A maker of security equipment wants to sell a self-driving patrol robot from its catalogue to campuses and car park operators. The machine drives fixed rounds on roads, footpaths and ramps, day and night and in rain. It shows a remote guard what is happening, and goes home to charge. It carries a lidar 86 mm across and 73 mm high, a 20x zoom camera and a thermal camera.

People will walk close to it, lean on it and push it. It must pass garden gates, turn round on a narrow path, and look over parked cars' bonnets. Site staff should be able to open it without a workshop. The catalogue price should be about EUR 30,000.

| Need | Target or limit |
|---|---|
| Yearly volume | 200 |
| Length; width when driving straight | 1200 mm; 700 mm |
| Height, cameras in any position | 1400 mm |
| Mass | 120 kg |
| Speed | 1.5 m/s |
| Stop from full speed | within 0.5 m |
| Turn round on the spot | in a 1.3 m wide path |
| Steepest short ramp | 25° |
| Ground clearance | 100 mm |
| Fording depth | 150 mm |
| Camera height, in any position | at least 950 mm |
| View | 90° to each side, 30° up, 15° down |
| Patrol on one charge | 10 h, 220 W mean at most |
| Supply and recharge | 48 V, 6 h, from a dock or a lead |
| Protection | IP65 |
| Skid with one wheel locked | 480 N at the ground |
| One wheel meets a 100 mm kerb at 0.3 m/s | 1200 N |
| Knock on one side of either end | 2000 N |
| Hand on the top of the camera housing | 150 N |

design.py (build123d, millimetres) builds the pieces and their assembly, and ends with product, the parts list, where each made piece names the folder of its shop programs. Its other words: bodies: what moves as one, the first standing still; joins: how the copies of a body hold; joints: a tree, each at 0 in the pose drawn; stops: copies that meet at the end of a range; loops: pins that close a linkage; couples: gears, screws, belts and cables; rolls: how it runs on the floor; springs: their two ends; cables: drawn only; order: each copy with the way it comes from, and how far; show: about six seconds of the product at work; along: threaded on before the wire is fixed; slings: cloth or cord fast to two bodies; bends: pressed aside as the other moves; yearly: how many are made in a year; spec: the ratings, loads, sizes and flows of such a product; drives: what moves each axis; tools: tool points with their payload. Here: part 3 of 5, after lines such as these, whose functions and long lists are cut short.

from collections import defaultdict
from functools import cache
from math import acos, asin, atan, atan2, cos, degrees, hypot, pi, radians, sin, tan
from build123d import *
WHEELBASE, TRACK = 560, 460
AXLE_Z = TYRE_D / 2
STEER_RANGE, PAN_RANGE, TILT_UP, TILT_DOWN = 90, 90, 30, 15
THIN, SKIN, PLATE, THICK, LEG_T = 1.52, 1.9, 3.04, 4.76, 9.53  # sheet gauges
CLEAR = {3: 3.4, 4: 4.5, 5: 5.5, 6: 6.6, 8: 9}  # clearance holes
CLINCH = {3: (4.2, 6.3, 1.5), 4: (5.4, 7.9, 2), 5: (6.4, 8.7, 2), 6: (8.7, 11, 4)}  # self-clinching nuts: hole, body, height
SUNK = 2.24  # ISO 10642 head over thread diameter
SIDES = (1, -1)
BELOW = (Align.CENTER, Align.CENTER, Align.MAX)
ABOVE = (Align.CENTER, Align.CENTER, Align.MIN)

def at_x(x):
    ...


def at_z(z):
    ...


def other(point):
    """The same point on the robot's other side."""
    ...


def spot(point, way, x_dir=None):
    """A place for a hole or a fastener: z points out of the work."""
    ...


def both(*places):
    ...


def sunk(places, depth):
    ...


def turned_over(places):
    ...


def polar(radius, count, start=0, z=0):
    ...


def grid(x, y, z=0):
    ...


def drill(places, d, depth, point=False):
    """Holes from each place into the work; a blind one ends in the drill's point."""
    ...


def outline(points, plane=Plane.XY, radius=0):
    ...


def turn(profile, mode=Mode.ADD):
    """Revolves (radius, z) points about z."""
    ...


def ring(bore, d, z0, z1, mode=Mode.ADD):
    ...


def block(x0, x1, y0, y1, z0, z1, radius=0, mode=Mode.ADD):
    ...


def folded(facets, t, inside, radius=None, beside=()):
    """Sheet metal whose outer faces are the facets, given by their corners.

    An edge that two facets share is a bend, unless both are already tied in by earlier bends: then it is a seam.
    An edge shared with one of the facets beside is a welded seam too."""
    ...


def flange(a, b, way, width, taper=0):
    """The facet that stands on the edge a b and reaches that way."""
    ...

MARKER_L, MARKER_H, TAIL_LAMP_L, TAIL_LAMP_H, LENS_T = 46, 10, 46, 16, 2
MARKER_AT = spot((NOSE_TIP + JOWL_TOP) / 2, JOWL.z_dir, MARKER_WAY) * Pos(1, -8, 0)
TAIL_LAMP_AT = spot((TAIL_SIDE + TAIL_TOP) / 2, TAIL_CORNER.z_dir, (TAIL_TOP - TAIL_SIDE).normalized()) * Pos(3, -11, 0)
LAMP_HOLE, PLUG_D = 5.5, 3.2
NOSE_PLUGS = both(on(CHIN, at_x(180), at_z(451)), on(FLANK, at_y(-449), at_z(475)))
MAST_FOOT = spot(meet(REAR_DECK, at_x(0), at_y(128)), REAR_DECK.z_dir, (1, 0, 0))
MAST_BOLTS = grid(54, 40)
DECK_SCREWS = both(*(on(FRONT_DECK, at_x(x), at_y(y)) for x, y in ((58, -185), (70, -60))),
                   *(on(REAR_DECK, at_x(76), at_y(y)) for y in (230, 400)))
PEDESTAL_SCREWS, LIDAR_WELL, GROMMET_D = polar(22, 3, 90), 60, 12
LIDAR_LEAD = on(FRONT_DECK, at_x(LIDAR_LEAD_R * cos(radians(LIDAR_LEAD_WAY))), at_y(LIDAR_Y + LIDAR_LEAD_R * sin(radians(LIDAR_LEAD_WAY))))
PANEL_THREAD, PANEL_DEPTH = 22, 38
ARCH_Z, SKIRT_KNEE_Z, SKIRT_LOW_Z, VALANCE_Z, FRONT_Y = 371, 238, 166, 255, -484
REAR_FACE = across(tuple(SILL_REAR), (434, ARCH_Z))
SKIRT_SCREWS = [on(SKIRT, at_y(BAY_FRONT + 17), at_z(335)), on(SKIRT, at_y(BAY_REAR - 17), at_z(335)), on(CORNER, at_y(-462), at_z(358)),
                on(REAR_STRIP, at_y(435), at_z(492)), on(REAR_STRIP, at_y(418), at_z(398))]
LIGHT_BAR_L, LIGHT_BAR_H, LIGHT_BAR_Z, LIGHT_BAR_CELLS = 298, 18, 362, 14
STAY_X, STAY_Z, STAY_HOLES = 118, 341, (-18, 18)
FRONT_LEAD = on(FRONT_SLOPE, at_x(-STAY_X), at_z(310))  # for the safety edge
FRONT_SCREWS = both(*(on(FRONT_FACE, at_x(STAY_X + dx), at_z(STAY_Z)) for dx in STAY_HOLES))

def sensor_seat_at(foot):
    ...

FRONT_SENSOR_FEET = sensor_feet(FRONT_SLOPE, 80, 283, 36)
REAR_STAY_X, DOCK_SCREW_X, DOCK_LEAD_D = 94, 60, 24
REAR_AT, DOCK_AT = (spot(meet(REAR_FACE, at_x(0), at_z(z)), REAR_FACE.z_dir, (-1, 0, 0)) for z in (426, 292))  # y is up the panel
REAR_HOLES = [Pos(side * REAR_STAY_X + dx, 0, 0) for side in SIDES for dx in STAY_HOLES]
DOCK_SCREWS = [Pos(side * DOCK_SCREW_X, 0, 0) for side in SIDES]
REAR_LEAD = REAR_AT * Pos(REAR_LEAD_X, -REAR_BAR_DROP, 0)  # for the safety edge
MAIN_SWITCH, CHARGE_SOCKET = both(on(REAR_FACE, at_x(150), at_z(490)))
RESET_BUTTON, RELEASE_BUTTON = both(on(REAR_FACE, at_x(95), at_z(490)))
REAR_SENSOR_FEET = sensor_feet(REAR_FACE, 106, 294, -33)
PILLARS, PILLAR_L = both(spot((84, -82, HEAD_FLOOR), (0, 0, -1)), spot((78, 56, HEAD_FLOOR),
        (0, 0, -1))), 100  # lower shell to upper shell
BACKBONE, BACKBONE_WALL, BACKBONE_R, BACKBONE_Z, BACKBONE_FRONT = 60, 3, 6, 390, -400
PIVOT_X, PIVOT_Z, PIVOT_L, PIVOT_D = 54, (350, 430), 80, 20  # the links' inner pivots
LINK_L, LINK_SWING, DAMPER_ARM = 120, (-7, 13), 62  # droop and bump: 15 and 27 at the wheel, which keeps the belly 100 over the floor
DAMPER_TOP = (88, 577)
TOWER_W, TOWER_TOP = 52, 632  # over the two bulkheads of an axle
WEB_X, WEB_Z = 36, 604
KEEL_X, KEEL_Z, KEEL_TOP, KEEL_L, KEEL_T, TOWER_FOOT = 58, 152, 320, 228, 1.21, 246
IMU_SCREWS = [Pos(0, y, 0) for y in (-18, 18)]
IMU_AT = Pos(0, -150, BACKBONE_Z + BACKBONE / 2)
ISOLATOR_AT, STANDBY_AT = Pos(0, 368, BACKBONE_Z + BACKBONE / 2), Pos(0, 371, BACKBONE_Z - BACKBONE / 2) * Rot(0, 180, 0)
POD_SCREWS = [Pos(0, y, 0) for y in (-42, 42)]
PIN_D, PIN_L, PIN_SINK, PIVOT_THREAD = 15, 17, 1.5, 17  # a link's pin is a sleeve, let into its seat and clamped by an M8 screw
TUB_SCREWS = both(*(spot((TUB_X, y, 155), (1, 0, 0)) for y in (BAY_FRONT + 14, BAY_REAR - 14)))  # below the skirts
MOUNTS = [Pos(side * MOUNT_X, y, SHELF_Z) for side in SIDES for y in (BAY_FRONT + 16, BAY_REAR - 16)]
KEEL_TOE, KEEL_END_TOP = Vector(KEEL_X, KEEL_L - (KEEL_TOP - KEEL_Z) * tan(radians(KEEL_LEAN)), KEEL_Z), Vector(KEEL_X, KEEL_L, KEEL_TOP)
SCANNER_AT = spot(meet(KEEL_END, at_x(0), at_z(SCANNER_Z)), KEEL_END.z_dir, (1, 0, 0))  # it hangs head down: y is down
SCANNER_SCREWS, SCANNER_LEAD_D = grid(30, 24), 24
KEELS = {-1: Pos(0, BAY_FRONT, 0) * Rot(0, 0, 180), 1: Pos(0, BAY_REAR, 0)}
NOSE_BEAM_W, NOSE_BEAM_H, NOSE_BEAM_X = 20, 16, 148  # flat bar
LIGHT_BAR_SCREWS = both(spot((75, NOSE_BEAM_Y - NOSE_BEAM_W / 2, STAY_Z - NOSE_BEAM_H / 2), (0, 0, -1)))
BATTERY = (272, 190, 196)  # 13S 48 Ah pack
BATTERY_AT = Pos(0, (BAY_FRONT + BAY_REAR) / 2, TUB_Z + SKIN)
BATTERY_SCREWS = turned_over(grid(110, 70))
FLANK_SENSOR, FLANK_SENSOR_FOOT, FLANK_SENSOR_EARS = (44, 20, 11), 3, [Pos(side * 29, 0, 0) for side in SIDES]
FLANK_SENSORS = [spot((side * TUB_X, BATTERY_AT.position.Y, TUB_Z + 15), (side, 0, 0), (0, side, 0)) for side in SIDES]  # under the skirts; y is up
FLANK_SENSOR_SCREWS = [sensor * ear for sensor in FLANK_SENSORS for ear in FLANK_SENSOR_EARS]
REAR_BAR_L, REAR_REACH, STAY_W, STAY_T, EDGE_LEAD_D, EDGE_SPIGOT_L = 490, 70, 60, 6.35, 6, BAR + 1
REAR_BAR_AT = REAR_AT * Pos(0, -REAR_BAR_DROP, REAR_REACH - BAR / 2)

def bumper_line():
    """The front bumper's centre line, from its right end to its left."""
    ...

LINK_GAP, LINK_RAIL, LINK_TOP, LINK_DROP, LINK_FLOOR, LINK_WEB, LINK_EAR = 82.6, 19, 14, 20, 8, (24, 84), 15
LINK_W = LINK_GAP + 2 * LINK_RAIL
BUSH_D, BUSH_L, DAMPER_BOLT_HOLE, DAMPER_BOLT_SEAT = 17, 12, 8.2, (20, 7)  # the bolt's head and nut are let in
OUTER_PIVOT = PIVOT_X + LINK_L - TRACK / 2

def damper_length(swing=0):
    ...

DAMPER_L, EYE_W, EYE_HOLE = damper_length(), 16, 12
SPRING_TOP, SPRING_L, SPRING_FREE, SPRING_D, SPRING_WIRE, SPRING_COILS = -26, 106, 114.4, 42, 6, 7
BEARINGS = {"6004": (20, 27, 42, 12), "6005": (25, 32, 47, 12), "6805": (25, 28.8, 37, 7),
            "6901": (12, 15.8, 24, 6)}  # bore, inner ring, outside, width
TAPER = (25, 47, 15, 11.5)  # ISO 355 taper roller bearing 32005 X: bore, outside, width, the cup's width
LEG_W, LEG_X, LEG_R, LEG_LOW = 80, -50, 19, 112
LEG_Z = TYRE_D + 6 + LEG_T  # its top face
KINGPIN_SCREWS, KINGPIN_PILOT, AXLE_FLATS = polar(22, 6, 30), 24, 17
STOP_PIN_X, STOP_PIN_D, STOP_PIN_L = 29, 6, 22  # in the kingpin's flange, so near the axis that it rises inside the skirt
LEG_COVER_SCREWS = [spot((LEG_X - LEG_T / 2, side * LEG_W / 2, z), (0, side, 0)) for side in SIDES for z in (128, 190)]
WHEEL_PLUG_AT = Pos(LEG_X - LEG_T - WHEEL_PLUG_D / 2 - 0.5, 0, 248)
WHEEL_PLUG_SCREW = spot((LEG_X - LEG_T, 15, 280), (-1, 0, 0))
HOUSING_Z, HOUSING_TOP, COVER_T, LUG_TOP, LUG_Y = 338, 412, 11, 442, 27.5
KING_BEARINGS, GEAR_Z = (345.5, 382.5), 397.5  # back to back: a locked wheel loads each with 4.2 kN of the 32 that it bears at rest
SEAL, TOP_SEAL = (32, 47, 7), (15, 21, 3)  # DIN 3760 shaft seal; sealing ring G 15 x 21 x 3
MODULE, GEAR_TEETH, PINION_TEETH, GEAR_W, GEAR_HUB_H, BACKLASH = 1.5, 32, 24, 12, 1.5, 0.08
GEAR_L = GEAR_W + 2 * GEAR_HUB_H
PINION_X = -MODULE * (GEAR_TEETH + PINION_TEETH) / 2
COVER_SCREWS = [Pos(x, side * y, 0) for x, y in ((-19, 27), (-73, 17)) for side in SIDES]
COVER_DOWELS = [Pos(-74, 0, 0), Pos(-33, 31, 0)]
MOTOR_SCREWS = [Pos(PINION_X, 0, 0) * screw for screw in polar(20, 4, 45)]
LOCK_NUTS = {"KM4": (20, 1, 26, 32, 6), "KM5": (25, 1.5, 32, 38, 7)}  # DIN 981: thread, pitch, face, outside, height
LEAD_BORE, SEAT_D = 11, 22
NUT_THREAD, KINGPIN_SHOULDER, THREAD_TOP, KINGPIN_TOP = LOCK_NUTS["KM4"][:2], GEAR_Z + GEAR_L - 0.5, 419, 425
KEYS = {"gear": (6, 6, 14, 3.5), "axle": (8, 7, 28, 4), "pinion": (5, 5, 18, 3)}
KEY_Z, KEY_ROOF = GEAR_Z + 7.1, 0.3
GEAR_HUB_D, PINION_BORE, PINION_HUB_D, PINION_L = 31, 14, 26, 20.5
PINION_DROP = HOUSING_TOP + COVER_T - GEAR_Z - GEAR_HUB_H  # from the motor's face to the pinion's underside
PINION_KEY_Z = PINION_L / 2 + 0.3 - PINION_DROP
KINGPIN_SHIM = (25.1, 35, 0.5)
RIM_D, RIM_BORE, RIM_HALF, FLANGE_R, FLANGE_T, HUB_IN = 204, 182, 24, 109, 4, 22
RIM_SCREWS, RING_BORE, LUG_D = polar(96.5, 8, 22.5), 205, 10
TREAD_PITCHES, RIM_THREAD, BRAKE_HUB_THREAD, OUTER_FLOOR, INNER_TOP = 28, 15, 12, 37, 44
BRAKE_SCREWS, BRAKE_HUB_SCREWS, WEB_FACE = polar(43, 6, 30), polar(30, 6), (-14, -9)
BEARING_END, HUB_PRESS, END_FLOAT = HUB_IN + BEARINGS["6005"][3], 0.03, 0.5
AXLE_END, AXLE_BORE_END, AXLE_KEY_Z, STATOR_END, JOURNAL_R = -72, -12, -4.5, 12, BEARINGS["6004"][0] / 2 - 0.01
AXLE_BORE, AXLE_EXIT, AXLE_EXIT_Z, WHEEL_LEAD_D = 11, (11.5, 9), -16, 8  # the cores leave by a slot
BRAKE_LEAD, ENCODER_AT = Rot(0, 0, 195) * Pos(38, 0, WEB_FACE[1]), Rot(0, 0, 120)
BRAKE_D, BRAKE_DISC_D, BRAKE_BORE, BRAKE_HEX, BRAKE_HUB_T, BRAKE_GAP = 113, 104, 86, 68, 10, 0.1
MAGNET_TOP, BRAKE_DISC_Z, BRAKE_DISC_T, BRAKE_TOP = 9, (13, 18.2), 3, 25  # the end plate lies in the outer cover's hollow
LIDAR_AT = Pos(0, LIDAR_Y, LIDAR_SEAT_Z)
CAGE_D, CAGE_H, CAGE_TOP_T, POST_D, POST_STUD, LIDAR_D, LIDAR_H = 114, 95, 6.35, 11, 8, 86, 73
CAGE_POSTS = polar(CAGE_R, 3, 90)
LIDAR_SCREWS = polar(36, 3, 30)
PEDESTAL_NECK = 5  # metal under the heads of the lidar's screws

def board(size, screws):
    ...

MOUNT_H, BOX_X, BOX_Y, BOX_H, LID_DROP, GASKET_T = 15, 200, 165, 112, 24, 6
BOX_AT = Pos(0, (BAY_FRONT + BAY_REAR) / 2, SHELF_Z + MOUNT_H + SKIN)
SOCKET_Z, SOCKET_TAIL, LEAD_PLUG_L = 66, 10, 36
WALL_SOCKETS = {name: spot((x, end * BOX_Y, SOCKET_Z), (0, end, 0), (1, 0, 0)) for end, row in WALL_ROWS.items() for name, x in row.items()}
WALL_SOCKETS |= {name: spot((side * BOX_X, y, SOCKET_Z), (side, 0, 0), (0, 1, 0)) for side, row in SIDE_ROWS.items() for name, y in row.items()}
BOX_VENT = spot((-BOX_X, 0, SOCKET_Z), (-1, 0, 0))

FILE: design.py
LID_SCREWS = both(*(spot((BOX_X, y, BOX_H - 12), (1, 0, 0)) for y in (-110, 110)))
UNITS = {  # bought units: size, and place on the floor
    "Hub drive": ((150, 96, 31), [(0, -110), (0, 110)]), "Computer": ((150, 100, 50), [(0, 0)]), "Contactor": ((60, 44, 48), [(128, 108)]),
    "Fuse block": ((100, 56, 36), [(128, -108)]), "Converter 24 V": ((74, 60, 32), [(128, -40)]), "Converter 12 V": ((74, 60, 32), [(128, 40)]),
    "Safety relay": ((100, 60, 50), [(-131, 11)]), "Router": ((80, 110, 30), [(-128, 100)]),
}
COOLED = ("Computer", "Converter 24 V", "Converter 12 V")  # their screws clamp the heat sink under the floor, in thermal paste
CONTROL_BOARD, CONTROL_BOARD_AT, CONTROL_BOARD_SCREWS = (92, 110), Pos(-128, -78, 8 - SKIN), grid(41, 50)
SINK_X, SINK_BASE, FIN_H, FIN_T, FIN_PITCH, FINS = (-85, 170), 6, 15, 2, 10, 14
SINK_AT, FAN_T = Pos(0, 0, -SKIN) * Rot(180, 0, 0), 15  # the sink's z points down
FANS, FAN_SCREWS = [Pos(70, side * 35, SINK_BASE + FIN_H) for side in SIDES], [Pos(25, 25, 0), Pos(-25, -25, 0)]


def unit_screws(name):
    length, width, _ = UNITS[name][0]
    return turned_over([Pos(side * (length / 2 - 10), side * (width / 2 - 10), 0) for side in SIDES])


def floor_screws(names):
    return [Pos(*at) * screw for name in names for at in UNITS[name][1] for screw in unit_screws(name)]


def sink_section():
    """The extrusion's (y, z) corners."""
    fins = [(k - (FINS - 1) / 2) * FIN_PITCH for k in range(FINS)]
    comb = [(y + side * FIN_T / 2, z) for y in fins for side in (-1, 1) for z in (SINK_BASE, SINK_BASE + FIN_H)[::-side]]
    return [(comb[0][0], 0), *comb[1:-1], (comb[-1][0], 0)]


SINK_HOLES = [SINK_AT.inverse() * screw for screw in sunk(floor_screws(COOLED), -SKIN - SINK_BASE)]
SINK_THREADS = sunk([fan * screw for fan in FANS for screw in FAN_SCREWS], FIN_H)


@cache
def make_heat_sink():
    with BuildPart() as sink:
        extrude(outline(sink_section(), at_x(SINK_X[0])), SINK_X[1] - SINK_X[0], dir=(1, 0, 0))
        drill(SINK_HOLES, CLEAR[4], SINK_BASE)
        drill(SINK_THREADS, 4, SINK_BASE)  # M4
    return sink.part


def pan_facets(x, y, z, rise):
    floor = [Vector(x, -y, z), Vector(x, y, z), Vector(-x, y, z), Vector(-x, -y, z)]
    return [floor] + [flange(a, b, (0, 0, rise), abs(rise)) for a, b in zip(floor, floor[1:] + floor[:1])]


@cache
def make_electronics_box():
    """A bead of polyurethane closes its corners"""
    with BuildPart() as box:
        add(folded(pan_facets(BOX_X, BOX_Y, -SKIN, BOX_H + SKIN), SKIN, (0, 0, 50)))
        drill([*WALL_SOCKETS.values(), BOX_VENT], 16.2, SKIN)
        drill(LID_SCREWS, CLINCH[4][0], SKIN)
        drill([Pos(mount.position - BOX_AT.position) * Pos(0, 0, MOUNT_H + SKIN) for mount in MOUNTS], CLEAR[6], SKIN)
        drill(turned_over(floor_screws(UNITS)), CLEAR[4], SKIN)
        drill(sunk([CONTROL_BOARD_AT * screw for screw in CONTROL_BOARD_SCREWS], 8 - SKIN), CLINCH[3][0], SKIN)
    return box.part


LID_PLAY, GASKET_SQUEEZE = 0.2, 2
LID_Z = BOX_H + GASKET_T - GASKET_SQUEEZE  # its underside


@cache
def make_box_lid():
    with BuildPart() as lid:
        add(folded(pan_facets(BOX_X + THIN + LID_PLAY, BOX_Y + THIN + 0.6, LID_Z + THIN, -LID_DROP), THIN, (0, 0, 50)))
        drill(sunk(LID_SCREWS, -THIN - LID_PLAY), CLEAR[4], THIN)
    return lid.part


GASKET_OUTSIDE, GASKET_INSIDE, GASKET_R = (BOX_X - 0.3, BOX_Y - 0.1), (BOX_X - 12, BOX_Y - 12), 3  # half sizes


@cache
def make_lid_gasket():
    with BuildPart() as gasket:
        for (x, y), mode in ((GASKET_OUTSIDE, Mode.ADD), (GASKET_INSIDE, Mode.SUBTRACT)):
            block(-x, x, -y, y, 0, GASKET_T, GASKET_R, mode)
    return gasket.part


@cache
def make_control_board():
    return board(CONTROL_BOARD, CONTROL_BOARD_SCREWS)


PLUG_H = 8
PLUGS = {  # sockets on each unit's top
    "Hub drive": {"left": (55, 0), "right": (-55, 0), "power": (24, 0), "return": (0, 0), "control": (-24, 0), "monitor": (-24, 24)},
    "Computer": {"power": (60, 28), "network": (20, 28), "dock": (-20, 28), "bus": (20, -28), "imu": (60, -28)},
    "Contactor": {"in": (18, -10), "front drive": (0, -10), "rear drive": (0, 10), "steering": (18, 10), "coil": (-18, 10)},
    "Fuse block": {"front left": (40, 18), "minus": (24, 18), "plus": (8, 18), "rear return": (-8, 18), "rear left": (-24, 18),
                   "rear right": (-40, 18), "steering": (40, 0), "contactor": (24, 0), "mast": (8, 0), "12 back": (-8, 0), "12 switched": (-24, 0),
                   "bus": (-40, 0), "24": (24, -18), "12": (8, -18), "front return": (-24, -18), "front right": (-40, -18)},
    "Converter 24 V": {"in": (22, 0), "out": (-22, 0)},
    "Converter 12 V": {"in": (22, 0), "out": (-22, -18), "computer": (0, -18), "router": (-22, 18), "relay": (0, 18)},
    "Safety relay": {"front edge": (-40, -18), "front scanner": (-24, -18), "front drop sensors": (-8, -18), "reset": (8, -18), "release": (24, -18),
                     "front monitor": (40, -18), "right flank": (-40, 0), "12 in": (-24, 0), "12 out": (-8, 0), "board": (8, 0), "bus": (24, 0),
                     "left flank": (40, 0), "stop": (-32, 18), "rear guards": (-16, 18), "rear drop sensors": (0, 18), "coil": (16, 18),
                     "rear monitor": (32, 18)},
    "Router": {"computer": (25, -35), "lidar": (-25, -35), "head": (25, 0), "antenna": (-25, 0), "power": (0, -35)},
}
SOCKET_H = 8.6  # from a board's underside to the top of its sockets
CONTROL_SOCKETS = {"supply": (-36, -32), "light bar": (-36, -16), "markers": (-36, 0), "tail lamps": (-36, 16), "fan": (-36, 32), "relay": (0, 46),
                   "front drive": (36, -32), "rear drive": (36, -10), "computer": (36, 12), "steering": (36, 32), "release": (24, -48.5),
                   "relay bus": (30.5, 48)}


@cache
def make_unit(name):
    """A cased unit with tapped feet and keyed sockets on top."""
    length, width, height = UNITS[name][0]
    with BuildPart() as unit:
        block(-length / 2, length / 2, -width / 2, width / 2, 0, height, 3)
        if name == "Hub drive":  # cooling ribs
            with Locations(*[(0, side * width / 2, z) for side in SIDES for z in range(14, height - 3, 6)]):
                Box(length - 10, 8, 3, mode=Mode.SUBTRACT)
        with Locations(*[(x, y, height) for x, y in PLUGS[name].values()]):
            Box(12, 12, PLUG_H, align=ABOVE)
        drill(unit_screws(name), 4, 9)
    return unit.part


@cache
def make_fan():
    with BuildPart() as fan:
        block(-30, 30, -30, 30, 0, FAN_T, 4)
        ring(26, 57, 0, FAN_T, Mode.SUBTRACT)
        with Locations(*polar(21, 4, z=1), *polar(21, 4, z=FAN_T - 1)):
            Box(18, 3, 2)
        for d in (35, 45):  # the finger guard
            ring(d, d + 3, FAN_T - 2, FAN_T)
        with Locations(*[blade * Rot(40, 0, 0) for blade in polar(19.5, 7, z=8.5)]):
            Box(16, 12, 1)
        drill(sunk(FAN_SCREWS, -FAN_T), CLEAR[4], FAN_T)
    return fan.part


BATTERY_PLUGS = {"plus": (66, 40), "minus": (92, 40), "charge": (-80, 40), "enable": (79, 10)}


@cache
def make_battery():
    length, width, height = BATTERY
    with BuildPart() as pack:
        block(-length / 2, length / 2, -width / 2, width / 2, 0, height, 10)
        chamfer(pack.edges().group_by(Axis.Z)[-1], 4)
        with Locations(*[(x, y, height) for x, y in BATTERY_PLUGS.values()]):
            Cylinder(10, PLUG_H, align=ABOVE)
        drill(BATTERY_SCREWS, 6, 12)
    return pack.part


PODS = {"Standby battery": (44, {"button": (0, 24)}), "Charge isolator": (22, {"battery": (-14, -20), "socket": (-14, 20), "dock": (14, 20)})}


@cache
def make_pod(name):
    """A potted unit on two feet, with keyed sockets on top."""
    height, sockets = PODS[name]
    with BuildPart() as pod:
        block(-10, 10, -48, 48, 0, 4, 5)
        block(-28, 28, -36, 36, 0, height, 4)
        with Locations(*[(x, y, height) for x, y in sockets.values()]):
            Cylinder(6, PLUG_H, align=ABOVE)
        drill(sunk(POD_SCREWS, -4), CLEAR[4], 4)
    return pod.part


SCANNER_W, SCANNER_BAND, SCANNER_CAP, SCANNER_AXIS = 80, (2, 24), 34, 44  # the window's edges, the cap's top, and how far the axis stands out


def about_the_scanner(y):
    return Plane((0, y, SCANNER_AXIS), x_dir=(1, 0, 0), z_dir=(0, 1, 0))


@cache
def make_scanner():
    """Its plane is 165 over the floor at the bumper and 135 at the field's end, so it meets a lying person; its back lies on z = 0."""
    half = SCANNER_W / 2
    with BuildPart() as scanner:
        block(-half, half, -half, SCANNER_CAP - 1, 0, 10, 4)
        for low, high, r in ((-half, SCANNER_BAND[0], half), (*SCANNER_BAND, 20), (SCANNER_BAND[1], SCANNER_CAP, half - 4)):
            with BuildSketch(about_the_scanner(low)):
                Circle(r)
            extrude(amount=high - low)
        Cylinder(8, 12, align=BELOW)  # its plug
        drill(turned_over(SCANNER_SCREWS), 5, 9.5)
    return scanner.part


@cache
def make_scanner_window():
    with BuildPart() as window:
        with BuildSketch(about_the_scanner(SCANNER_BAND[0])):
            Circle(33)
            Circle(31, mode=Mode.SUBTRACT)
        extrude(amount=SCANNER_BAND[1] - SCANNER_BAND[0])
    return window.part


@cache
def make_flank_sensor():
    """Listens out between the wheels, where the tyres shade the scanners; its back lies on z = 0."""
    length, width, height = FLANK_SENSOR
    with BuildPart() as sensor:
        with BuildSketch():
            SlotCenterToCenter(2 * FLANK_SENSOR_EARS[0].position.X, 12)
        extrude(amount=FLANK_SENSOR_FOOT)
        block(-length / 2, length / 2, -width / 2, width / 2, 0, height, 3)
        drill([Pos(side * length / 4, 0, height) for side in SIDES], 15, 1)  # its two transducers
        drill(sunk(FLANK_SENSOR_EARS, -FLANK_SENSOR_FOOT), CLEAR[4], FLANK_SENSOR_FOOT)
    return sensor.part


@cache
def make_imu():
    with BuildPart() as imu:
        block(-16, 16, -23, 23, 0, 4, 3)
        block(-16, 16, -13, 13, 4, 14, 2)
        drill(sunk(IMU_SCREWS, -4), CLEAR[3], 4)
    return imu.part


@cache
def make_rubber_mount():
    with BuildPart() as mount:
        Cylinder(10, MOUNT_H, align=ABOVE)
        drill([Pos(0, 0, MOUNT_H), Rot(180, 0, 0)], 6, 7)
    return mount.part


# ---------------------------------------------------------------- lamps, buttons and sockets
LIGHT_BAR_AT = spot((0, FRONT_Y - 3, LIGHT_BAR_Z), (0, -1, 0), (1, 0, 0))
LIGHT_BAR_DEPTH = 30
LIGHT_CELLS = [Pos((k - (LIGHT_BAR_CELLS - 1) / 2) * (LIGHT_BAR_L - 6) / LIGHT_BAR_CELLS, 0, 0) for k in range(LIGHT_BAR_CELLS)]
LIGHT_BAR_FEET = sunk([LIGHT_BAR_AT.inverse() * screw for screw in LIGHT_BAR_SCREWS], NOSE_BEAM_H)


@cache
def make_light_bar():
    with BuildPart() as bar:
        block(-LIGHT_BAR_L / 2, LIGHT_BAR_L / 2, -LIGHT_BAR_H / 2, LIGHT_BAR_H / 2, -LIGHT_BAR_DEPTH, 0, 4)
        with Locations(*LIGHT_BAR_FEET):
            Cylinder(4.5, 6, align=BELOW)
        with Locations(*LIGHT_CELLS):
            Cone(3, 8, 6, align=BELOW, mode=Mode.SUBTRACT)
        with Locations(*sunk(LIGHT_CELLS, 6)):
            Cylinder(2, 2, align=ABOVE)
        drill(LIGHT_BAR_FEET, 4, 11)
    return bar.part


@cache
def make_light_bar_lens():
    with BuildPart() as lens:
        block(-LIGHT_BAR_L / 2, LIGHT_BAR_L / 2, -LIGHT_BAR_H / 2, LIGHT_BAR_H / 2, 0, 1.5, 4)
    return lens.part


@cache
def make_lamp(length, height):
    """A flat LED lamp, bonded on; its lead leaves by a stem through the hood."""
    with BuildPart() as lamp:
        block(-length / 2, length / 2, -height / 2, height / 2, 0, LENS_T, 1.5)
        Cylinder(LAMP_HOLE / 2 - 0.2, 6, align=BELOW)
    return lamp.part


@cache
def make_hole_plug(wall):
    r = PLUG_D / 2
    with BuildPart() as plug:
        turn([(0, 1), (2, 1), (3.2, 0), (r, 0), (r, -wall), (r + 0.15, -wall), (r - 0.3, -wall - 1.5), (0, -wall - 1.5)])
    return plug.part


def panel_body(top):
    turn([(0, -PANEL_DEPTH), (9.5, -PANEL_DEPTH), (9.5, -14), (PANEL_THREAD / 2, -14), (PANEL_THREAD / 2, 0), (14, 0), (14, 4), *top])


@cache
def make_stop_button():
    with BuildPart() as button:
        panel_body([(7, 5), (7, 12), (15, 13), (15, 17), (10, 20), (0, 21)])
    return button.part


@cache
def make_main_switch():
    with BuildPart() as switch:
        panel_body([(12, 7), (0, 7)])
        block(-4, 4, -13, 13, 7, 20, 3)
    return switch.part


@cache
def make_push_button():
    with BuildPart() as button:
        panel_body([(14, 10), (11, 10), (11, 8), (0, 8)])
    return button.part


@cache
def make_release_button():
    """Works only with its key, and springs back when that is let go."""
    with BuildPart() as lock:
        panel_body([(12, 5), (11, 12), (7, 12), (7, 11), (0, 11)])
        block(-1.2, 1.2, -4, 4, -8, 11, mode=Mode.SUBTRACT)
    return lock.part


@cache
def make_drop_sensor():
    with BuildPart() as sensor:
        panel_body([(10, 4), (9, 3), (0, 3)])
    return sensor.part


@cache
def make_charge_socket():
    with BuildPart() as inlet:
        panel_body([(13, 5), (13, 15), (11, 17), (0, 17)])
    return inlet.part


DOCK_W, DOCK_H, DOCK_T = 150, 68, 26
CONTACT, CONTACT_X = (56, 34, 3), 36


@cache
def make_dock_block():
    with BuildPart() as insulator:
        block(-DOCK_W / 2, DOCK_W / 2, -DOCK_H / 2, DOCK_H / 2, 0, DOCK_T, 4)
        for x in (-CONTACT_X, CONTACT_X):
            block(x - CONTACT[0] / 2, x + CONTACT[0] / 2, -CONTACT[1] / 2, CONTACT[1] / 2, DOCK_T - 2, DOCK_T, 2, Mode.SUBTRACT)
        Cylinder(9, 10, align=BELOW)
        with Locations((0, 0, DOCK_T)):
            Cone(5, 3.5, 1, align=ABOVE)  # the eye that homes on the dock's beacon
        drill(turned_over(DOCK_SCREWS), 5, 9)
    return insulator.part


@cache
def make_dock_contact():
    with BuildPart() as contact:
        block(-CONTACT[0] / 2, CONTACT[0] / 2, -CONTACT[1] / 2, CONTACT[1] / 2, 0, CONTACT[2], 2)
    return contact.part


# ---------------------------------------------------------------- standard parts
def socket(across_flats, top, depth):
    with BuildSketch(at_z(top)) as hexagon:
        RegularPolygon(across_flats / 2, 6, major_radius=False)
    extrude(hexagon.sketch, -depth, mode=Mode.SUBTRACT)


@cache
def make_screw(kind, d, length):
    """ISO 4762 cap, ISO 7380 button, ISO 10642 countersunk and ISO 4026 set screws."""
    r, shank = d / 2, [(0, -length), (d / 2 - 0.4, -length), (d / 2, 0.4 - length)]
    cap, button, small_key = {3: 5.5, 4: 7, 5: 8.5, 6: 10, 8: 13}[d] / 2, {3: 5.7, 4: 7.6, 5: 9.5, 6: 10.5, 8: 14}[d] / 2, {3: 2, 4: 2.5, 5: 3, 6: 4,
            8: 5}[d]
    head, key = {
        "cap": ([(r, 0), (cap, 0), (cap, 0.9 * d), (cap - 0.1 * d, d), (0, d)], {3: 2.5, 4: 3, 5: 4, 6: 5, 8: 6}[d]),
        "button": ([(r, 0), (button, 0), (button, 0.1 * d), (0.8 * button, 0.34 * d), (0.48 * button, 0.55 * d), (0, 0.55 * d)], small_key),
        "sunk": ([(r, r - SUNK * r), (SUNK * r, 0), (0, 0)], small_key),
        "set": ([(r, 0), (0, 0)], r),
    }[kind]
    with BuildPart() as screw:
        turn(shank + head)
        socket(key, head[-1][1], 0.42 * d)
    return screw.part


@cache
def make_nut(d, across_flats, height):
    with BuildPart() as nut:
        with BuildSketch():
            RegularPolygon(across_flats / 2, 6, major_radius=False)
            Circle(d / 2, mode=Mode.SUBTRACT)
        extrude(amount=height)
    return nut.part


@cache
def make_locking_nut():
    """ISO 7040 M8."""
    with BuildPart() as nut:
        add(make_nut(8, 13, 6.8))
        turn([(4, 6.8), (6.1, 6.8), (5.2, 9.2), (4, 9.2)])
    return nut.part


@cache
def make_lock_nut(size):
    d, _, face, outside, height = LOCK_NUTS[size]
    with BuildPart() as nut:
        turn([(d / 2, 0), (face / 2, 0), (outside / 2, 1.7), (outside / 2, height), (d / 2, height)])
        with Locations(*polar(outside / 2, 4, 45)):
            Box(4, 4, height, align=ABOVE, mode=Mode.SUBTRACT)
    return nut.part


@cache
def make_clinch_nut(d):
    hole, body, height = CLINCH[d]
    with BuildPart() as nut:
        turn([(d / 2, -0.9), (hole / 2, -0.9), (hole / 2, 0), (body / 2, 0), (body / 2, height), (d / 2, height)])
    return nut.part

@cache
def make_sleeve(bore, d, z0, z1):
    """Washers, inserts and standoffs."""
    with BuildPart() as sleeve:
        ring(bore, d, z0, z1)
    return sleeve.part


@cache
def make_spacer_stud():
    with BuildPart() as stud:
        with BuildSketch():
            RegularPolygon(3.5, 6, major_radius=False)
        extrude(amount=PILLAR_L)
        Cylinder(2, 6, align=BELOW)
        drill([Pos(0, 0, PILLAR_L)], 4, 10)
    return stud.part


@cache
def make_dowel(d, length):
    with BuildPart() as pin:
        Cylinder(d / 2, length, align=ABOVE)
        chamfer(pin.edges().filter_by(GeomType.CIRCLE), d / 10)
    return pin.part


@cache
def make_bearing_ring(size, outer):
    bore, middle, outside, width = BEARINGS[size]
    with BuildPart() as race:
        if outer:
            shoulder = outside - (middle - bore)
            turn([(shoulder / 2, 0), (outside / 2, 0), (outside / 2, width), (shoulder / 2, width), (shoulder / 2, width - 0.3),
                  (middle / 2 + 0.05, width - 0.3), (middle / 2 + 0.05, 0.3), (shoulder / 2, 0.3)])
        else:
            ring(bore, middle, 0, width)
        edges = race.edges().filter_by(GeomType.CIRCLE).group_by(SortBy.RADIUS)
        chamfer(edges[-1 if outer else 0], 0.3)
    return race.part


@cache
def make_taper_ring(cup):
    """The cone with its rollers stands on z = 0, and the cup lies over it."""
    bore, outside, width, cup_w = TAPER
    mouth, throat = outside / 2 - 2, outside / 2 - 5
    with BuildPart() as race:
        if cup:
            turn([(mouth, width - cup_w), (outside / 2, width - cup_w), (outside / 2, width - 0.6), (outside / 2 - 0.6, width), (throat, width)])
        else:
            turn([(bore / 2 + 0.6, 0), (17, 0), (17, 2), (mouth - 0.05, 2), (mouth - 0.05, width - cup_w), (throat - 0.05, width), (bore / 2, width),
                  (bore / 2, 0.6)])
    return race.part


@cache
def make_shaft_seal(bore, outside, width):
    """Its rubber jacket is 0.3 over the seat, as ISO 6194 allows, and its lip 0.4 under the shaft."""
    r, seat, wall = bore / 2, outside / 2 + 0.15, 0.28 * width
    with BuildPart() as seal:
        turn([(seat, 0), (seat, width), (seat - wall, width), (seat - wall, wall), (r + wall, wall), (r + wall, width - wall),
              (r - 0.2, 0.57 * width), (r + 0.5, wall), (r + 0.5, 0)])
    return seal.part


@cache
def make_lead_bush():
    """Lets the motor lead twist in the kingpin without chafing."""
    with BuildPart() as bush:
        turn([(5, 2), (7, 2), (7, 0), (LEAD_BORE / 2 + 0.2, 0), (LEAD_BORE / 2 + 0.2, -8), (4.3, -8), (4.3, 1)])
    return bush.part


@cache
def make_axle_bung():
    """Seals the motor lead in the axle, which is under water in a ford: its wall is squeezed by a fifth."""
    with BuildPart() as bung:
        ring(WHEEL_LEAD_D, AXLE_BORE + 0.8, 0, 12)
    return bung.part


@cache
def make_wall_socket():
    """M16 through the wall, with an O-ring under its hexagon; the plug's coupling ring screws on its nose."""
    with BuildPart() as body:
        add(make_nut(8, 19, 3))
        turn([(0, -SOCKET_TAIL), (6, -SOCKET_TAIL), (6, -8), (8, -8), (8, 0), (7, 0), (7, 13), (6.5, 13.5), (0, 13.5)])
    return body.part


@cache
def make_lead_plug():
    with BuildPart() as plug:
        turn([(7, 4), (9, 4), (9, 16), (8, 16), (8, 28), (6.5, LEAD_PLUG_L), (0, LEAD_PLUG_L), (0, 13.5), (7, 13.5)])
    return plug.part


@cache
def make_box_vent():
    with BuildPart() as vent:
        add(make_nut(8, 19, 3))
        turn([(0, -8), (8, -8), (8, 7), (6, 8), (0, 8)])
    return vent.part


@cache
def make_grommet(grip, bore=8.2):
    """Its flange lies on z = 0, its barb behind the wall."""
    r = GROMMET_D / 2
    with BuildPart() as grommet:
        turn([(bore / 2, 2), (r + 1.5, 2), (r + 1.5, 0), (r, 0), (r, -grip), (r + 0.5, -grip), (r - 0.5, -grip - 1.2), (bore / 2, -grip - 1.2)])
    return grommet.part


# ---------------------------------------------------------------- where each copy goes, in the order of assembly
PLACES, BODIES, JOINS, ORDER, STANDARD = defaultdict(list), defaultdict(list), [], [], {}
UP, DOWN, LEFT, BACK = Vector(0, 0, 1), Vector(0, 0, -1), Vector(1, 0, 0), Vector(0, 1, 0)
FLIP = Rot(180, 0, 0)
SEALED = ", thread lock, sealing head"  # an O-ring lies in the head's underside


def rounded(vector, digits=4):
    return [round(v, digits) + 0 for v in vector]


def copy_of(piece, place, body):
    PLACES[piece].append(place)
    BODIES[body].append(name := f"{piece}-{len(PLACES[piece])}")
    return name


def step(steps, names, way=None, travel=40, **more):
    steps.append({"put": names, **({"from": rounded(way), "travel": travel} if way is not None and steps else {}), **more})


def put(steps, piece, places=Location(), body="frame", way=None, travel=40, join=None):
    """Adds copies, each coming from way or along its own z; join is (how, the copies that it is joined to)."""
    several, ways = isinstance(places, list), defaultdict(list)
    for place in places if several else [places]:
        ways[tuple(rounded(place.z_axis.direction if way is None else way))].append(copy_of(piece, place, body))
    for direction, names in ways.items():
        step(steps, names, direction, travel)
    names = [name for names in ways.values() for name in names]
    if join:
        JOINS.extend([name, host, join[0]] for name in names for host in join[1:])
    return names if several else names[0]


def group(steps, name, inner, way=None, travel=40, **more):
    empty = not steps
    steps.append({"group": name, "steps": inner})
    steps.append({"put": [f"@{name}"], **({} if empty or way is None else {"from": rounded(way), "travel": travel}), **more})


def screw(steps, kind, d, length, places, body="frame", lock=", thread lock", deep=0):
    title, norm = {"cap": ("Cap", "ISO4762"), "button": ("Button", "ISO7380"), "sunk": ("Countersunk", "ISO10642"), "set": ("Set", "ISO4026")}[kind]
    piece = f"{title} screw M{d}x{length}{lock}"
    STANDARD[piece] = {"bought": f"{norm} M{d}x{length}", "finish": "blackened stainless steel" if kind == "button" else "stainless steel",
                       "material": "stainless steel 304"}
    return put(steps, piece, list(places), body, travel=length + 2 + deep)


def clinch(steps, d, places, grip, host, body="frame"):
    """Self-clinching nuts behind the screws at places, a grip further in."""
    STANDARD[f"Clinch nut M{d}"] = {"bought": f"CLINCH M{d}", "finish": "zinc steel"}
    put(steps, f"Clinch nut M{d}", turned_over(sunk(places, grip)), body, travel=4, join=("press", host))


def bearing(steps, size, place, inner_body, outer_body, way, travel, pressed_in):
    rings = [copy_of(f"Bearing {size} inner ring", place, inner_body), copy_of(f"Bearing {size} outer ring", place, outer_body)]
    STANDARD.update({name.rpartition("-")[0]: {"bought": f"BEARING {size}"} for name in rings})
    step(steps, rings, way, travel)
    if pressed_in:
        JOINS.append([rings[1], pressed_in, "press"])
    return rings


def taper_bearing(steps, place, inner_body, outer_body, way, travel, pressed_in):
    rings = [copy_of("Taper bearing cone", place, inner_body), copy_of("Taper bearing cup", place, outer_body)]
    step(steps, rings, way, travel)
    JOINS.append([rings[1], pressed_in, "press"])


def dowel(steps, d, length, places, body, hosts, way=None):
    STANDARD[f"Dowel {d}x{length}"] = {"bought": f"ISO2338 {d}x{length}", "finish": "stainless steel", "material": "stainless steel 304"}
    return put(steps, f"Dowel {d}x{length}", places, body, way, length + 2, ("press", *hosts))


def motor(steps, name, place, body, shaft_body, way, travel):
    pair = [copy_of(name, place[0], body), copy_of(f"{name} shaft", place[1], shaft_body)]
    step(steps, pair, way, travel)
    return pair


def panel_mount(steps, piece, place, wall):
    name = put(steps, piece, place, travel=PANEL_DEPTH + 2)
    put(steps, "Panel nut", place * Pos(0, 0, -wall) * FLIP, travel=PANEL_DEPTH)
    return name


def drop_sensors(steps, panel, feet):
    """The seats are TIG welded on in a jig before the panel is coated."""
    seats = [sensor_seat_at(foot) for foot in feet]
    put(steps, "Sensor seat", seats, way=feet[0].z_axis.direction, travel=10, join=("weld", panel))
    put(steps, "Drop sensor", seats, travel=PANEL_DEPTH + 2)


# the frame, MIG welded in a jig
BODIES["frame"] = []
steps = []
backbone = put(steps, "Backbone")
bays, towers = [], []
for name, end, skirt_screw in zip(("front", "rear"), (-1, 1), SKIRT_SCREWS):
    inner = []
    bays.append(put(inner, f"Bay bulkhead {name}", join=("weld", backbone)))
    clinch(inner, 6, [s for s in TUB_SCREWS if s.position.Y * end > 0], 2 * SKIN, bays[-1])
    clinch(inner, 5, both(skirt_screw), 2 * SKIN, bays[-1])
    group(steps, f"{name} bay bulkhead", inner, BACK * end, 400)
for end in (-1, 1):
    plates = [put(steps, "Axle bulkhead", Pos(0, end * (WHEELBASE / 2 + k * (TOWER_W - PLATE) / 2) + PLATE / 2, 0) * Rot(90, 0, 0), way=BACK * end,
                  travel=200, join=("weld", backbone)) for k in (-1, 1)]
    put(steps, "Pivot bar", [Pos(side * PIVOT_X, end * WHEELBASE / 2, z) * Rot(90, 0, 0) for side in SIDES for z in PIVOT_Z], way=BACK * end,
        travel=PIVOT_L, join=("weld", *plates))
    for side in SIDES:
        on_bars = Plane.YZ.offset(side * (PIVOT_X + (PIVOT_D + PLATE) / 2) - PLATE / 2).location
        put(steps, "Pivot web", on_bars * Pos(end * WHEELBASE / 2, sum(PIVOT_Z) / 2), way=LEFT * side, travel=10, join=("weld", *plates))
    keel_at = KEELS[end]
    keel = put(steps, "Keel floor", keel_at, way=DOWN, travel=90, join=("weld", bays[end > 0]))
    for side in SIDES:
        put(steps, "Keel side", keel_at * Plane.YZ.offset(side * (KEEL_X + KEEL_T / 2) - KEEL_T / 2).location, way=LEFT * side * end, travel=10,
            join=("weld", keel, bays[end > 0], *plates))
    towers += plates
webs = put(steps, "Deck web", [Plane.YZ.offset(side * WEB_X - PLATE / 2).location for side in SIDES], way=UP, join=("weld", *towers))
inner = []
deck_carrier = put(inner, "Deck carrier", join=("weld", *webs))
clinch(inner, 5, DECK_SCREWS, SKIN + PLATE, deck_carrier)
group(steps, "deck carrier", inner, UP, 120)
cheeks = [put(steps, "Nose cheek", Plane.YZ.offset(side * (BACKBONE + THICK) / 2 - THICK / 2).location, way=LEFT * side, join=("weld", backbone))
          for side in SIDES]
put(steps, "Nose beam", way=-BACK, join=("weld", *cheeks))
put(steps, "Rear plate", REAR_AT * Pos(0, 0, -SKIN), join=("weld", backbone))
group(ORDER, "frame", steps)
put(ORDER, "Inertial unit", IMU_AT, travel=20)
screw(ORDER, "cap", 3, 8, [IMU_AT * at for at in sunk(IMU_SCREWS, -4)])
for piece, at in (("Standby battery", STANDBY_AT), ("Charge isolator", ISOLATOR_AT)):
    put(ORDER, piece, at, travel=20)
    screw(ORDER, "button", 4, 12, [at * s for s in sunk(POD_SCREWS, -4)], lock=", nylon patch", deep=50)
for keel_at in KEELS.values():
    at = keel_at * SCANNER_AT
    step(ORDER, [copy_of("Safety scanner", at, "frame"), copy_of("Scanner window", at, "frame")], at.z_axis.direction, 20)
    for s in turned_over(sunk([at * s for s in SCANNER_SCREWS], KEEL_T)):  # over the keel's side, down and along its floor
        way_in = [rounded(s.z_axis.direction * (KEEL_TOE.Y - 48)), [0, 0, round(KEEL_TOP + 20 - s.position.Z)], [round(4 * s.position.X), 0, 0]]
        step(ORDER, screw([], "button", 5, 10, [s]), path=way_in)

# the four corners
CORNERS = {f"{along} {beside}": (side, end) for along, end in (("front", -1), ("rear", 1)) for beside, side in (("left", 1), ("right", -1))}
JOINTS, LOOPS, STOPS, COUPLES, SPRINGS, BENDS, DRIVES, TYRES = [], [], [], [], [], [], [], []
STANDARD["Nut M8"] = {"bought": "ISO7040 M8", "finish": "stainless steel"}


def corner_at(side, end):
    return Pos(side * TRACK / 2, end * WHEELBASE / 2, 0) * Rot(0, 0, 90 - 90 * side)


def hinge(name, fixed, moves, place, **more):
    JOINTS.append({"name": name, "type": "hinge", "on": fixed, "moves": moves, "at": rounded(place.position),
                   "axis": rounded(place.z_axis.direction, 6), **more})


def sideways(at, x, z, half=0):
    """Two places on a pin along the corner's y, facing out."""
    return [at * spot((x, side * half, z), (0, side, 0)) for side in SIDES]


def knuckle(c, at):
    """Leg, kingpin, steering housing and steering drive, built on the bench."""
    leg, carrier, pinion, steps, inner = f"{c} leg", f"{c} carrier", f"{c} pinion", [], []
    put(steps, "Wheel leg", at, leg)
    kingpin = put(steps, "Kingpin", at, leg)
    screw(steps, "sunk", 6, 25, turned_over([at * Pos(0, 0, LEG_Z - LEG_T) * s for s in KINGPIN_SCREWS]), leg)
    dowel(steps, STOP_PIN_D, STOP_PIN_L, [at * Pos(STOP_PIN_X, 0, LEG_Z)], leg, [kingpin])
    housing = put(inner, "Steering housing", at, carrier)
    taper_bearing(inner, at * Pos(0, 0, KING_BEARINGS[0]), leg, carrier, DOWN, 25, housing)
    put(inner, "Shaft seal", at * Pos(0, 0, HOUSING_Z), carrier, DOWN, 12, ("press", housing))
    group(steps, f"{c} housing", inner, UP, 90)
    put(steps, "Kingpin spacer", at * Pos(0, 0, KING_BEARINGS[0] + TAPER[2]), leg, travel=72)
    put(steps, "Kingpin shim", at * Pos(0, 0, KING_BEARINGS[1] - KINGPIN_SHIM[2]), leg, travel=50)
    taper_bearing(steps, at * Pos(0, 0, KING_BEARINGS[1] + TAPER[2]) * FLIP, leg, carrier, UP, 45, housing)
    step(steps, [copy_of("Gear key", at * Pos(SEAT_D / 2 - KEYS["gear"][3], 0, KEY_Z), leg)], path=[rounded(at.x_axis.direction * 6), [0, 0, 30]])
    gear = put(steps, "Steering gear", at * Pos(0, 0, GEAR_Z), leg)
    put(steps, "Lock nut", at * Pos(0, 0, GEAR_Z + GEAR_L), leg)
    inner, face = [], at * Pos(PINION_X, 0, HOUSING_TOP + COVER_T)
    shaft = face * Rot(0, 0, 180 / PINION_TEETH)
    cover = put(inner, "Gear cover", at, carrier)
    put(inner, "Top seal", at * Pos(0, 0, HOUSING_TOP + COVER_T - TOP_SEAL[2]), carrier, join=("press", cover))
    drive = motor(inner, "Steering motor", (face, shaft), carrier, pinion, UP, 40)
    screw(inner, "sunk", 4, 20, [at * Pos(0, 0, HOUSING_TOP) * FLIP * s for s in MOTOR_SCREWS], carrier)
    step(inner, [copy_of("Pinion key", shaft * Pos(PINION_BORE / 2 - KEYS["pinion"][3], 0, PINION_KEY_Z), pinion)],
         path=[rounded(shaft.x_axis.direction * 4), [0, 0, -25]])
    small = put(inner, "Steering pinion", shaft * Pos(0, 0, -PINION_DROP), pinion, DOWN, 25)
    put(inner, "End washer", shaft * Pos(0, 0, -PINION_DROP) * FLIP, pinion, travel=6)
    screw(inner, "button", 4, 10, [shaft * Pos(0, 0, -PINION_DROP - 1.5) * FLIP], pinion)
    group(steps, f"{c} steering drive", inner, UP)  # on liquid gasket
    put(steps, "Lead bush", at * Pos(0, 0, KINGPIN_TOP), leg, travel=12, join=("press", kingpin))
    dowel(steps, 5, 20, [at * Pos(0, 0, HOUSING_TOP - 10) * pin for pin in COVER_DOWELS], carrier, [housing])
    screw(steps, "cap", 6, 25, [at * Pos(0, 0, HOUSING_TOP + COVER_T) * s for s in COVER_SCREWS], carrier)
    hinge(f"{c} steer", carrier, leg, at * Pos(0, 0, KING_BEARINGS[0]), range=[-STEER_RANGE, STEER_RANGE])
    hinge(f"{c} pinion", carrier, pinion, face)
    COUPLES.append({"follows": f"{c} pinion", "drive": f"{c} steer", "ratio": -GEAR_TEETH / PINION_TEETH, "between": [small, gear]})
    DRIVES.append({"joint": f"{c} steer", "by": drive, "rated": 12, "peak": 24, "speed": 180})
    return steps


def pivot_pins(places, body):
    put(ORDER, "Pivot sleeve", sunk(places, PIN_SINK), body, travel=2 * LINK_RAIL + PIN_L)
    screw(ORDER, "cap", 8, 30, sunk(places, PIN_SINK - PIN_L), body, deep=LINK_RAIL)


def damper_bolt(steps, pair, length, body):
    head, nut = sorted(pair, key=lambda place: place.position.Y)
    screw(steps, "cap", 8, length, [head], body, lock="", deep=DAMPER_BOLT_SEAT[1])
    put(steps, "Nut M8", nut, body, travel=22)


def suspend(c, at):
    """The coil-over is bolted to the upper link on the bench, and goes on with it."""
    inner_x, outward = PIVOT_X - TRACK / 2, at.x_axis.direction
    lower, upper, carrier, damper, rod = (f"{c} {part}" for part in ("lower link", "upper link", "carrier", "damper", "damper rod"))
    top, foot = (DAMPER_TOP[0] - TRACK / 2, DAMPER_TOP[1]), (inner_x + DAMPER_ARM, PIVOT_Z[1])
    eye = at * Pos(top[0], 0, top[1]) * Rot(0, -degrees(atan2(foot[0] - top[0], top[1] - foot[1])), 0)
    strut, pair = [], [copy_of("Damper body", eye, damper), copy_of("Damper rod", eye, rod)]
    step(strut, [*pair, rubber := copy_of("Bump rubber", eye * Pos(0, 0, SPRING_TOP - SPRING_L + 4), rod)])
    JOINS.append([rubber, pair[1], "press"])
    BENDS.append([rubber, pair[0]])
    spring = put(strut, "Coil spring", eye * Pos(0, 0, SPRING_TOP - SPRING_L), damper, travel=150)
    put(strut, "Preload ring", eye * Pos(0, 0, SPRING_TOP), damper)
    for piece, (x, z), body in (("Upper reducer", top, "frame"), ("Lower reducer", foot, upper)):
        put(strut, piece, sideways(at, x, z), body, travel=12)
    for body, z in zip((lower, upper), PIVOT_Z):
        steps = []
        link = put(steps, "Wishbone", at * Pos(inner_x, 0, z), body)
        put(steps, "Link bush", turned_over([bush for x in (inner_x, OUTER_PIVOT) for bush in sideways(at, x, z, LINK_GAP / 2 - 1)]), body,
            travel=BUSH_L + 2, join=("press", link))
        if body == upper:
            group(steps, f"{c} coil-over", strut, eye.z_axis.direction)
            damper_bolt(steps, sideways(at, *foot, LINK_W / 2 - DAMPER_BOLT_SEAT[1]), 120, upper)
        group(ORDER, body, steps, outward, 60)
        pivot_pins(sideways(at, inner_x, z, PIVOT_L / 2), "frame")
    damper_bolt(ORDER, sideways(at, *top, TOWER_W / 2), 65, "frame")
    group(ORDER, f"{c} knuckle", knuckle(c, at), outward, 80)
    pivot_pins([pin for z in PIVOT_Z for pin in sideways(at, OUTER_PIVOT, z, PIVOT_L / 2)], carrier)
    pin = lambda x, z: sideways(at, x, z)[1]
    hinge(f"{c} suspension", "frame", lower, pin(inner_x, PIVOT_Z[0]), range=list(LINK_SWING))
    hinge(f"{c} carrier", lower, carrier, pin(OUTER_PIVOT, PIVOT_Z[0]), range=[-swing for swing in LINK_SWING[::-1]])
    hinge(f"{c} upper link", "frame", upper, pin(inner_x, PIVOT_Z[1]), range=list(LINK_SWING))
    hinge(f"{c} damper", "frame", damper, pin(*top))
    JOINTS.append({"name": f"{c} damper stroke", "type": "slide", "on": damper, "moves": rod, "at": rounded(eye.position),
                   "axis": rounded(eye.z_axis.direction, 6),
                   "range": [round(DAMPER_L - damper_length(swing), 2) for swing in LINK_SWING]})
    LOOPS.extend({"between": bodies, "at": rounded(place.position), "axis": [0, 1, 0]}
                 for bodies, place in (([upper, carrier], pin(OUTER_PIVOT, PIVOT_Z[1])), ([upper, rod], pin(*foot))))
    STOPS.extend({"joint": f"{c} suspension", "at": swing, "between": pair[::-1]} for swing in LINK_SWING)
    SPRINGS.append({"copy": spring, "from": [damper, rounded((eye * Pos(0, 0, SPRING_TOP)).position)],
                    "to": [rod, rounded((eye * Pos(0, 0, SPRING_TOP - SPRING_L)).position)]})


def mount_wheel(c, at):
    leg, wheel, hub = f"{c} leg", f"{c} wheel", at * Pos(0, 0, AXLE_Z) * Rot(0, 90, 0)
    outward, steps, inner = hub.z_axis.direction, [], []
    axle = put(steps, "Wheel axle", hub, leg)
    put(steps, "Axle bung", hub * Pos(0, 0, AXLE_END), leg, -outward, 14, ("press", axle))
    cover = put(inner, "Inner hub cover", hub * FLIP, wheel)
    bearing(inner, "6005", hub * Pos(0, 0, -BEARING_END), leg, wheel, outward, 20, cover)
    put(inner, "Shaft seal", hub * Pos(0, 0, -INNER_TOP), wheel, -outward, 12, ("press", cover))
    put(inner, "Encoder ring", hub, wheel, travel=6, join=("glue", cover))
    group(steps, f"{c} inner cover", inner, outward, 95)
    put(steps, "Axle key", hub * Pos(12.5 - KEYS["axle"][3], 0, AXLE_KEY_Z), leg, hub.x_axis.direction, 10)
    inner = []
    stator = put(inner, "Hub stator", hub, leg)
    put(inner, "Encoder head", hub * ENCODER_AT, leg, -outward, 15, ("glue", stator))
    step(inner, [copy_of("Brake magnet", hub, leg), *(copy_of("Brake disc", hub * Pos(0, 0, z), wheel) for z in BRAKE_DISC_Z)], outward)
    screw(inner, "cap", 4, 12, turned_over([hub * Pos(0, 0, WEB_FACE[0]) * s for s in BRAKE_SCREWS]), leg)
    group(steps, f"{c} stator", inner, outward, 70)
    put(steps, "Stator nut", hub * Pos(0, 0, STATOR_END), leg, travel=25)
    inner = []
    rim = put(inner, "Wheel rim", hub, wheel)
    rotor = put(inner, "Hub rotor", hub, wheel, travel=45, join=("glue", rim))
    tyre = put(inner, "Tyre", hub, wheel, travel=70, join=("press", rim))
    group(steps, f"{c} rim", inner, outward, 90)  # both covers seat on liquid gasket
    screw(steps, "button", 5, 16, [hub * FLIP * Pos(0, 0, RIM_HALF + FLANGE_T) * s for s in RIM_SCREWS], wheel)
    inner = []
    cover = put(inner, "Outer hub cover", hub, wheel)
    bearing(inner, "6004", hub * Pos(0, 0, HUB_IN), leg, wheel, -outward, 15, cover)
    put(inner, "Brake hub", hub, wheel, -outward, 10)
    screw(inner, "sunk", 5, 20, turned_over([hub * Pos(0, 0, HUB_IN - BRAKE_HUB_T) * s for s in BRAKE_HUB_SCREWS]), wheel)
    group(steps, f"{c} outer cover", inner, outward, 30)
    put(steps, "Wheel ring", hub * Pos(0, 0, RIM_HALF + FLANGE_T), wheel, travel=25)
    screw(steps, "button", 5, 20, [hub * Pos(0, 0, RIM_HALF + FLANGE_T + PLATE) * s for s in RIM_SCREWS], wheel)
    group(ORDER, wheel, steps, outward, 130)
    put(ORDER, "Axle nut, thread lock", hub * Pos(0, 0, LEG_X - LEG_T) * FLIP, leg, travel=16)
    put(ORDER, "Wheel plug", at * WHEEL_PLUG_AT, leg, -outward, 20)
    screw(ORDER, "button", 4, 10, [at * WHEEL_PLUG_SCREW * Pos(0, 0, 3)], leg, deep=25)
    put(ORDER, "Leg cover", at, leg, DOWN, 100)
    screw(ORDER, "button", 4, 10, [at * s for s in sunk(LEG_COVER_SCREWS, -THIN - 0.15)], leg)
    hinge(wheel, leg, wheel, spot(hub.position, (1, 0, 0)))
    DRIVES.append({"joint": wheel, "by": [stator, rotor], "rated": 20, "peak": 45, "speed": 565, "brake": True})
    TYRES.append([wheel, tyre])


for c, signs in CORNERS.items():
    suspend(c, corner_at(*signs))

# battery and electronics
steps = []
clinch(steps, 4, FLANK_SENSOR_SCREWS, SKIN, put(steps, "Battery tub"))
put(steps, "Battery", BATTERY_AT, travel=70)
screw(steps, "button", 6, 12, sunk([BATTERY_AT * s for s in BATTERY_SCREWS], -SKIN))
put(ORDER, "Rubber mount", MOUNTS, travel=10)
screw(ORDER, "button", 6, 8, turned_over(sunk(MOUNTS, SKIN)))
group(ORDER, "battery", steps, DOWN, 130)
screw(ORDER, "button", 6, 10, TUB_SCREWS)
put(ORDER, "Flank sensor", FLANK_SENSORS, travel=15)
screw(ORDER, "button", 4, 8, sunk(FLANK_SENSOR_SCREWS, -FLANK_SENSOR_FOOT))

steps = []
box = put(steps, "Electronics box", BOX_AT)
clinch(steps, 4, [BOX_AT * s for s in LID_SCREWS], SKIN, box)
STANDARD["Standoff M3x8"] = {"bought": "STANDOFF M3x8"}
put(steps, "Standoff M3x8", sunk([BOX_AT * CONTROL_BOARD_AT * s for s in CONTROL_BOARD_SCREWS], 8), way=DOWN, travel=10, join=("press", box))
for name, (_, spots) in UNITS.items():
    put(steps, name, [BOX_AT * Pos(*at) for at in spots], travel=120)
screw(steps, "button", 4, 10, sunk([BOX_AT * s for s in floor_screws(name for name in UNITS if name not in COOLED)], -SKIN), lock=SEALED)
put(steps, "Heat sink", BOX_AT * SINK_AT, travel=10)
screw(steps, "button", 4, 16, [BOX_AT * SINK_AT * s for s in SINK_HOLES], lock=SEALED)
put(steps, "Fan", [BOX_AT * SINK_AT * fan for fan in FANS], travel=10)
screw(steps, "cap", 4, 35, sunk([BOX_AT * SINK_AT * s for s in SINK_THREADS], -FIN_H - FAN_T))
put(steps, "Wall socket", [BOX_AT * place for place in WALL_SOCKETS.values()], travel=12)
put(steps, "Box vent", BOX_AT * BOX_VENT, travel=12)
put(steps, "Socket nut", turned_over(sunk([BOX_AT * place for place in (*WALL_SOCKETS.values(), BOX_VENT)], SKIN)), travel=10)
put(steps, "Control board", BOX_AT * CONTROL_BOARD_AT, travel=120)
screw(steps, "button", 3, 8, sunk([BOX_AT * CONTROL_BOARD_AT * s for s in CONTROL_BOARD_SCREWS], -1.6))
group(ORDER, "electronics", steps, path=[[0, 0, 5], [430, 0, 0]])
screw(ORDER, "button", 6, 8, sunk(MOUNTS, -MOUNT_H - SKIN), lock=SEALED)

# lower body, bumpers and wheels
step(ORDER, pair := [copy_of(piece, LIGHT_BAR_AT, "frame") for piece in ("Light bar lens", "Light bar")], -BACK, 40)
JOINS.append([*pair, "glue"])  # as bought
screw(ORDER, "button", 4, 25, LIGHT_BAR_SCREWS)
steps = []
panel = put(steps, "Front panel")
drop_sensors(steps, panel, FRONT_SENSOR_FEET)
clinch(steps, 5, both(SKIRT_SCREWS[2]), 2 * SKIN, panel)
put(steps, "Panel grommet", FRONT_LEAD, travel=10, join=("snap", panel))
group(ORDER, "front panel", steps, -BACK, 110)
steps = []
panel = put(steps, "Rear panel")
drop_sensors(steps, panel, REAR_SENSOR_FEET)
clinch(steps, 5, both(*SKIRT_SCREWS[3:]), 2 * SKIN, panel)
put(steps, "Panel grommet", REAR_LEAD, travel=10, join=("snap", panel))
step(steps, dock := [copy_of("Dock block", DOCK_AT, "frame"), *(copy_of("Dock contact", DOCK_AT * Pos(side * CONTACT_X, 0, DOCK_T - 2), "frame")
                                                                for side in SIDES)], REAR_FACE.z_dir, 20)
JOINS.extend([contact, dock[0], "glue"] for contact in dock[1:])  # potted, as bought
screw(steps, "button", 5, 10, turned_over(sunk([DOCK_AT * s for s in DOCK_SCREWS], SKIN)))
panel_mount(steps, "Main switch", MAIN_SWITCH, SKIN)
panel_mount(steps, "Charge socket", CHARGE_SOCKET, SKIN)
panel_mount(steps, "Reset button", RESET_BUTTON, SKIN)
panel_mount(steps, "Release button", RELEASE_BUTTON, SKIN)
group(ORDER, "rear panel", steps, BACK, 70)
steps = []
bar = put(steps, "Rear bumper", REAR_BAR_AT)
put(steps, "Rear stay", [REAR_AT * Pos(side * REAR_STAY_X, 0, 0) for side in SIDES], way=REAR_AT.y_axis.direction, join=("weld", bar))
put(steps, "Rear safety edge", REAR_BAR_AT, join=("glue", bar))
put(steps, "Bar plug", [REAR_BAR_AT * Pos(side * REAR_BAR_L / 2, 0, 0) * Rot(0, 90 * side, 0) for side in SIDES], travel=12, join=("press", bar))
group(ORDER, "rear bumper", steps, REAR_FACE.z_dir)
screw(ORDER, "button", 6, 16, sunk([REAR_AT * hole for hole in REAR_HOLES], -STAY_T))
for name, side in (("left", 1), ("right", -1)):
    put(ORDER, f"Skirt {name}", way=LEFT * side, travel=170)
screw(ORDER, "button", 5, 8, both(*SKIRT_SCREWS))
steps = []
bar = put(steps, "Front bumper")
put(steps, "Front stay", [spot((side * STAY_X, FRONT_Y, STAY_Z), (0, -1, 0), (1, 0, 0)) for side in SIDES], way=UP, join=("weld", bar))
put(steps, "Front safety edge", way=-BACK, join=("glue", bar))
put(steps, "Bar plug", [spot(bumper_line() @ t, (bumper_line() % t) * (2 * t - 1), (0, 0, 1)) for t in (0, 1)], travel=12, join=("press", bar))
group(ORDER, "front bumper", steps, -BACK, 130)
screw(ORDER, "button", 8, 25, sunk(FRONT_SCREWS, -STAY_T))
for c, signs in CORNERS.items():
    mount_wheel(c, corner_at(*signs))

# the harness is laid and plugged in, and the lid is pressed down on its gasket and screwed
put(ORDER, "Lead plug", [BOX_AT * place for place in WALL_SOCKETS.values()], travel=12)
steps = []
lid = put(steps, "Box lid", BOX_AT)
put(steps, "Lid gasket", BOX_AT * Pos(0, 0, LID_Z - GASKET_T), way=DOWN, join=("glue", lid))
group(ORDER, "lid", steps, path=[[0, 0, LID_DROP + 1], [430, 0, 0]])
screw(ORDER, "button", 4, 8, [BOX_AT * s for s in sunk(LID_SCREWS, -THIN - LID_PLAY)])

# hood, TIG welded from outside and dressed; deck, lidar, mast and head are built on it, and all lift off together by the deck screws
top, steps = [], []
spine = put(steps, "Hood spine")
flanks = []
for name, side in (("left", 1), ("right", -1)):
    shoulder = put(steps, f"Hood shoulder {name}", way=Vector(side, 0, 1).normalized(), join=("weld", spine))
    flanks.append(put(steps, f"Hood flank {name}", way=LEFT * side, join=("weld", spine, shoulder)))
for flank, hand in zip(flanks, (lambda place: place, lambda place: spot(other(place.position), other(place.z_axis.direction),
        other(place.x_axis.direction)))):
    put(steps, "Marker lamp", hand(MARKER_AT), travel=10, join=("glue", flank))
    put(steps, "Tail lamp", hand(TAIL_LAMP_AT), travel=10, join=("glue", flank))
for plug, host in zip(NOSE_PLUGS, (spine, flanks[0], spine, flanks[1])):
    put(steps, "Hole plug", plug, travel=6, join=("snap", host))
clinch(steps, 6, [MAST_FOOT * bolt for bolt in MAST_BOLTS], SKIN, spine)
group(top, "hood", steps)
steps = []
deck = put(steps, "Deck plate")
put(steps, "Deck grommet", LIDAR_LEAD * Pos(0, 0, PLATE), travel=10, join=("snap", deck))
inner = []
put(inner, "Lidar pedestal", LIDAR_AT)
step(inner, [copy_of("Lidar", LIDAR_AT, "frame"), copy_of("Lidar window", LIDAR_AT, "frame")], UP)
screw(inner, "cap", 4, 12, turned_over(sunk([LIDAR_AT * s for s in LIDAR_SCREWS], PEDESTAL_NECK)))
put(inner, "Cage post", [LIDAR_AT * post for post in CAGE_POSTS])
put(inner, "Cage top", LIDAR_AT * Pos(0, 0, CAGE_H))
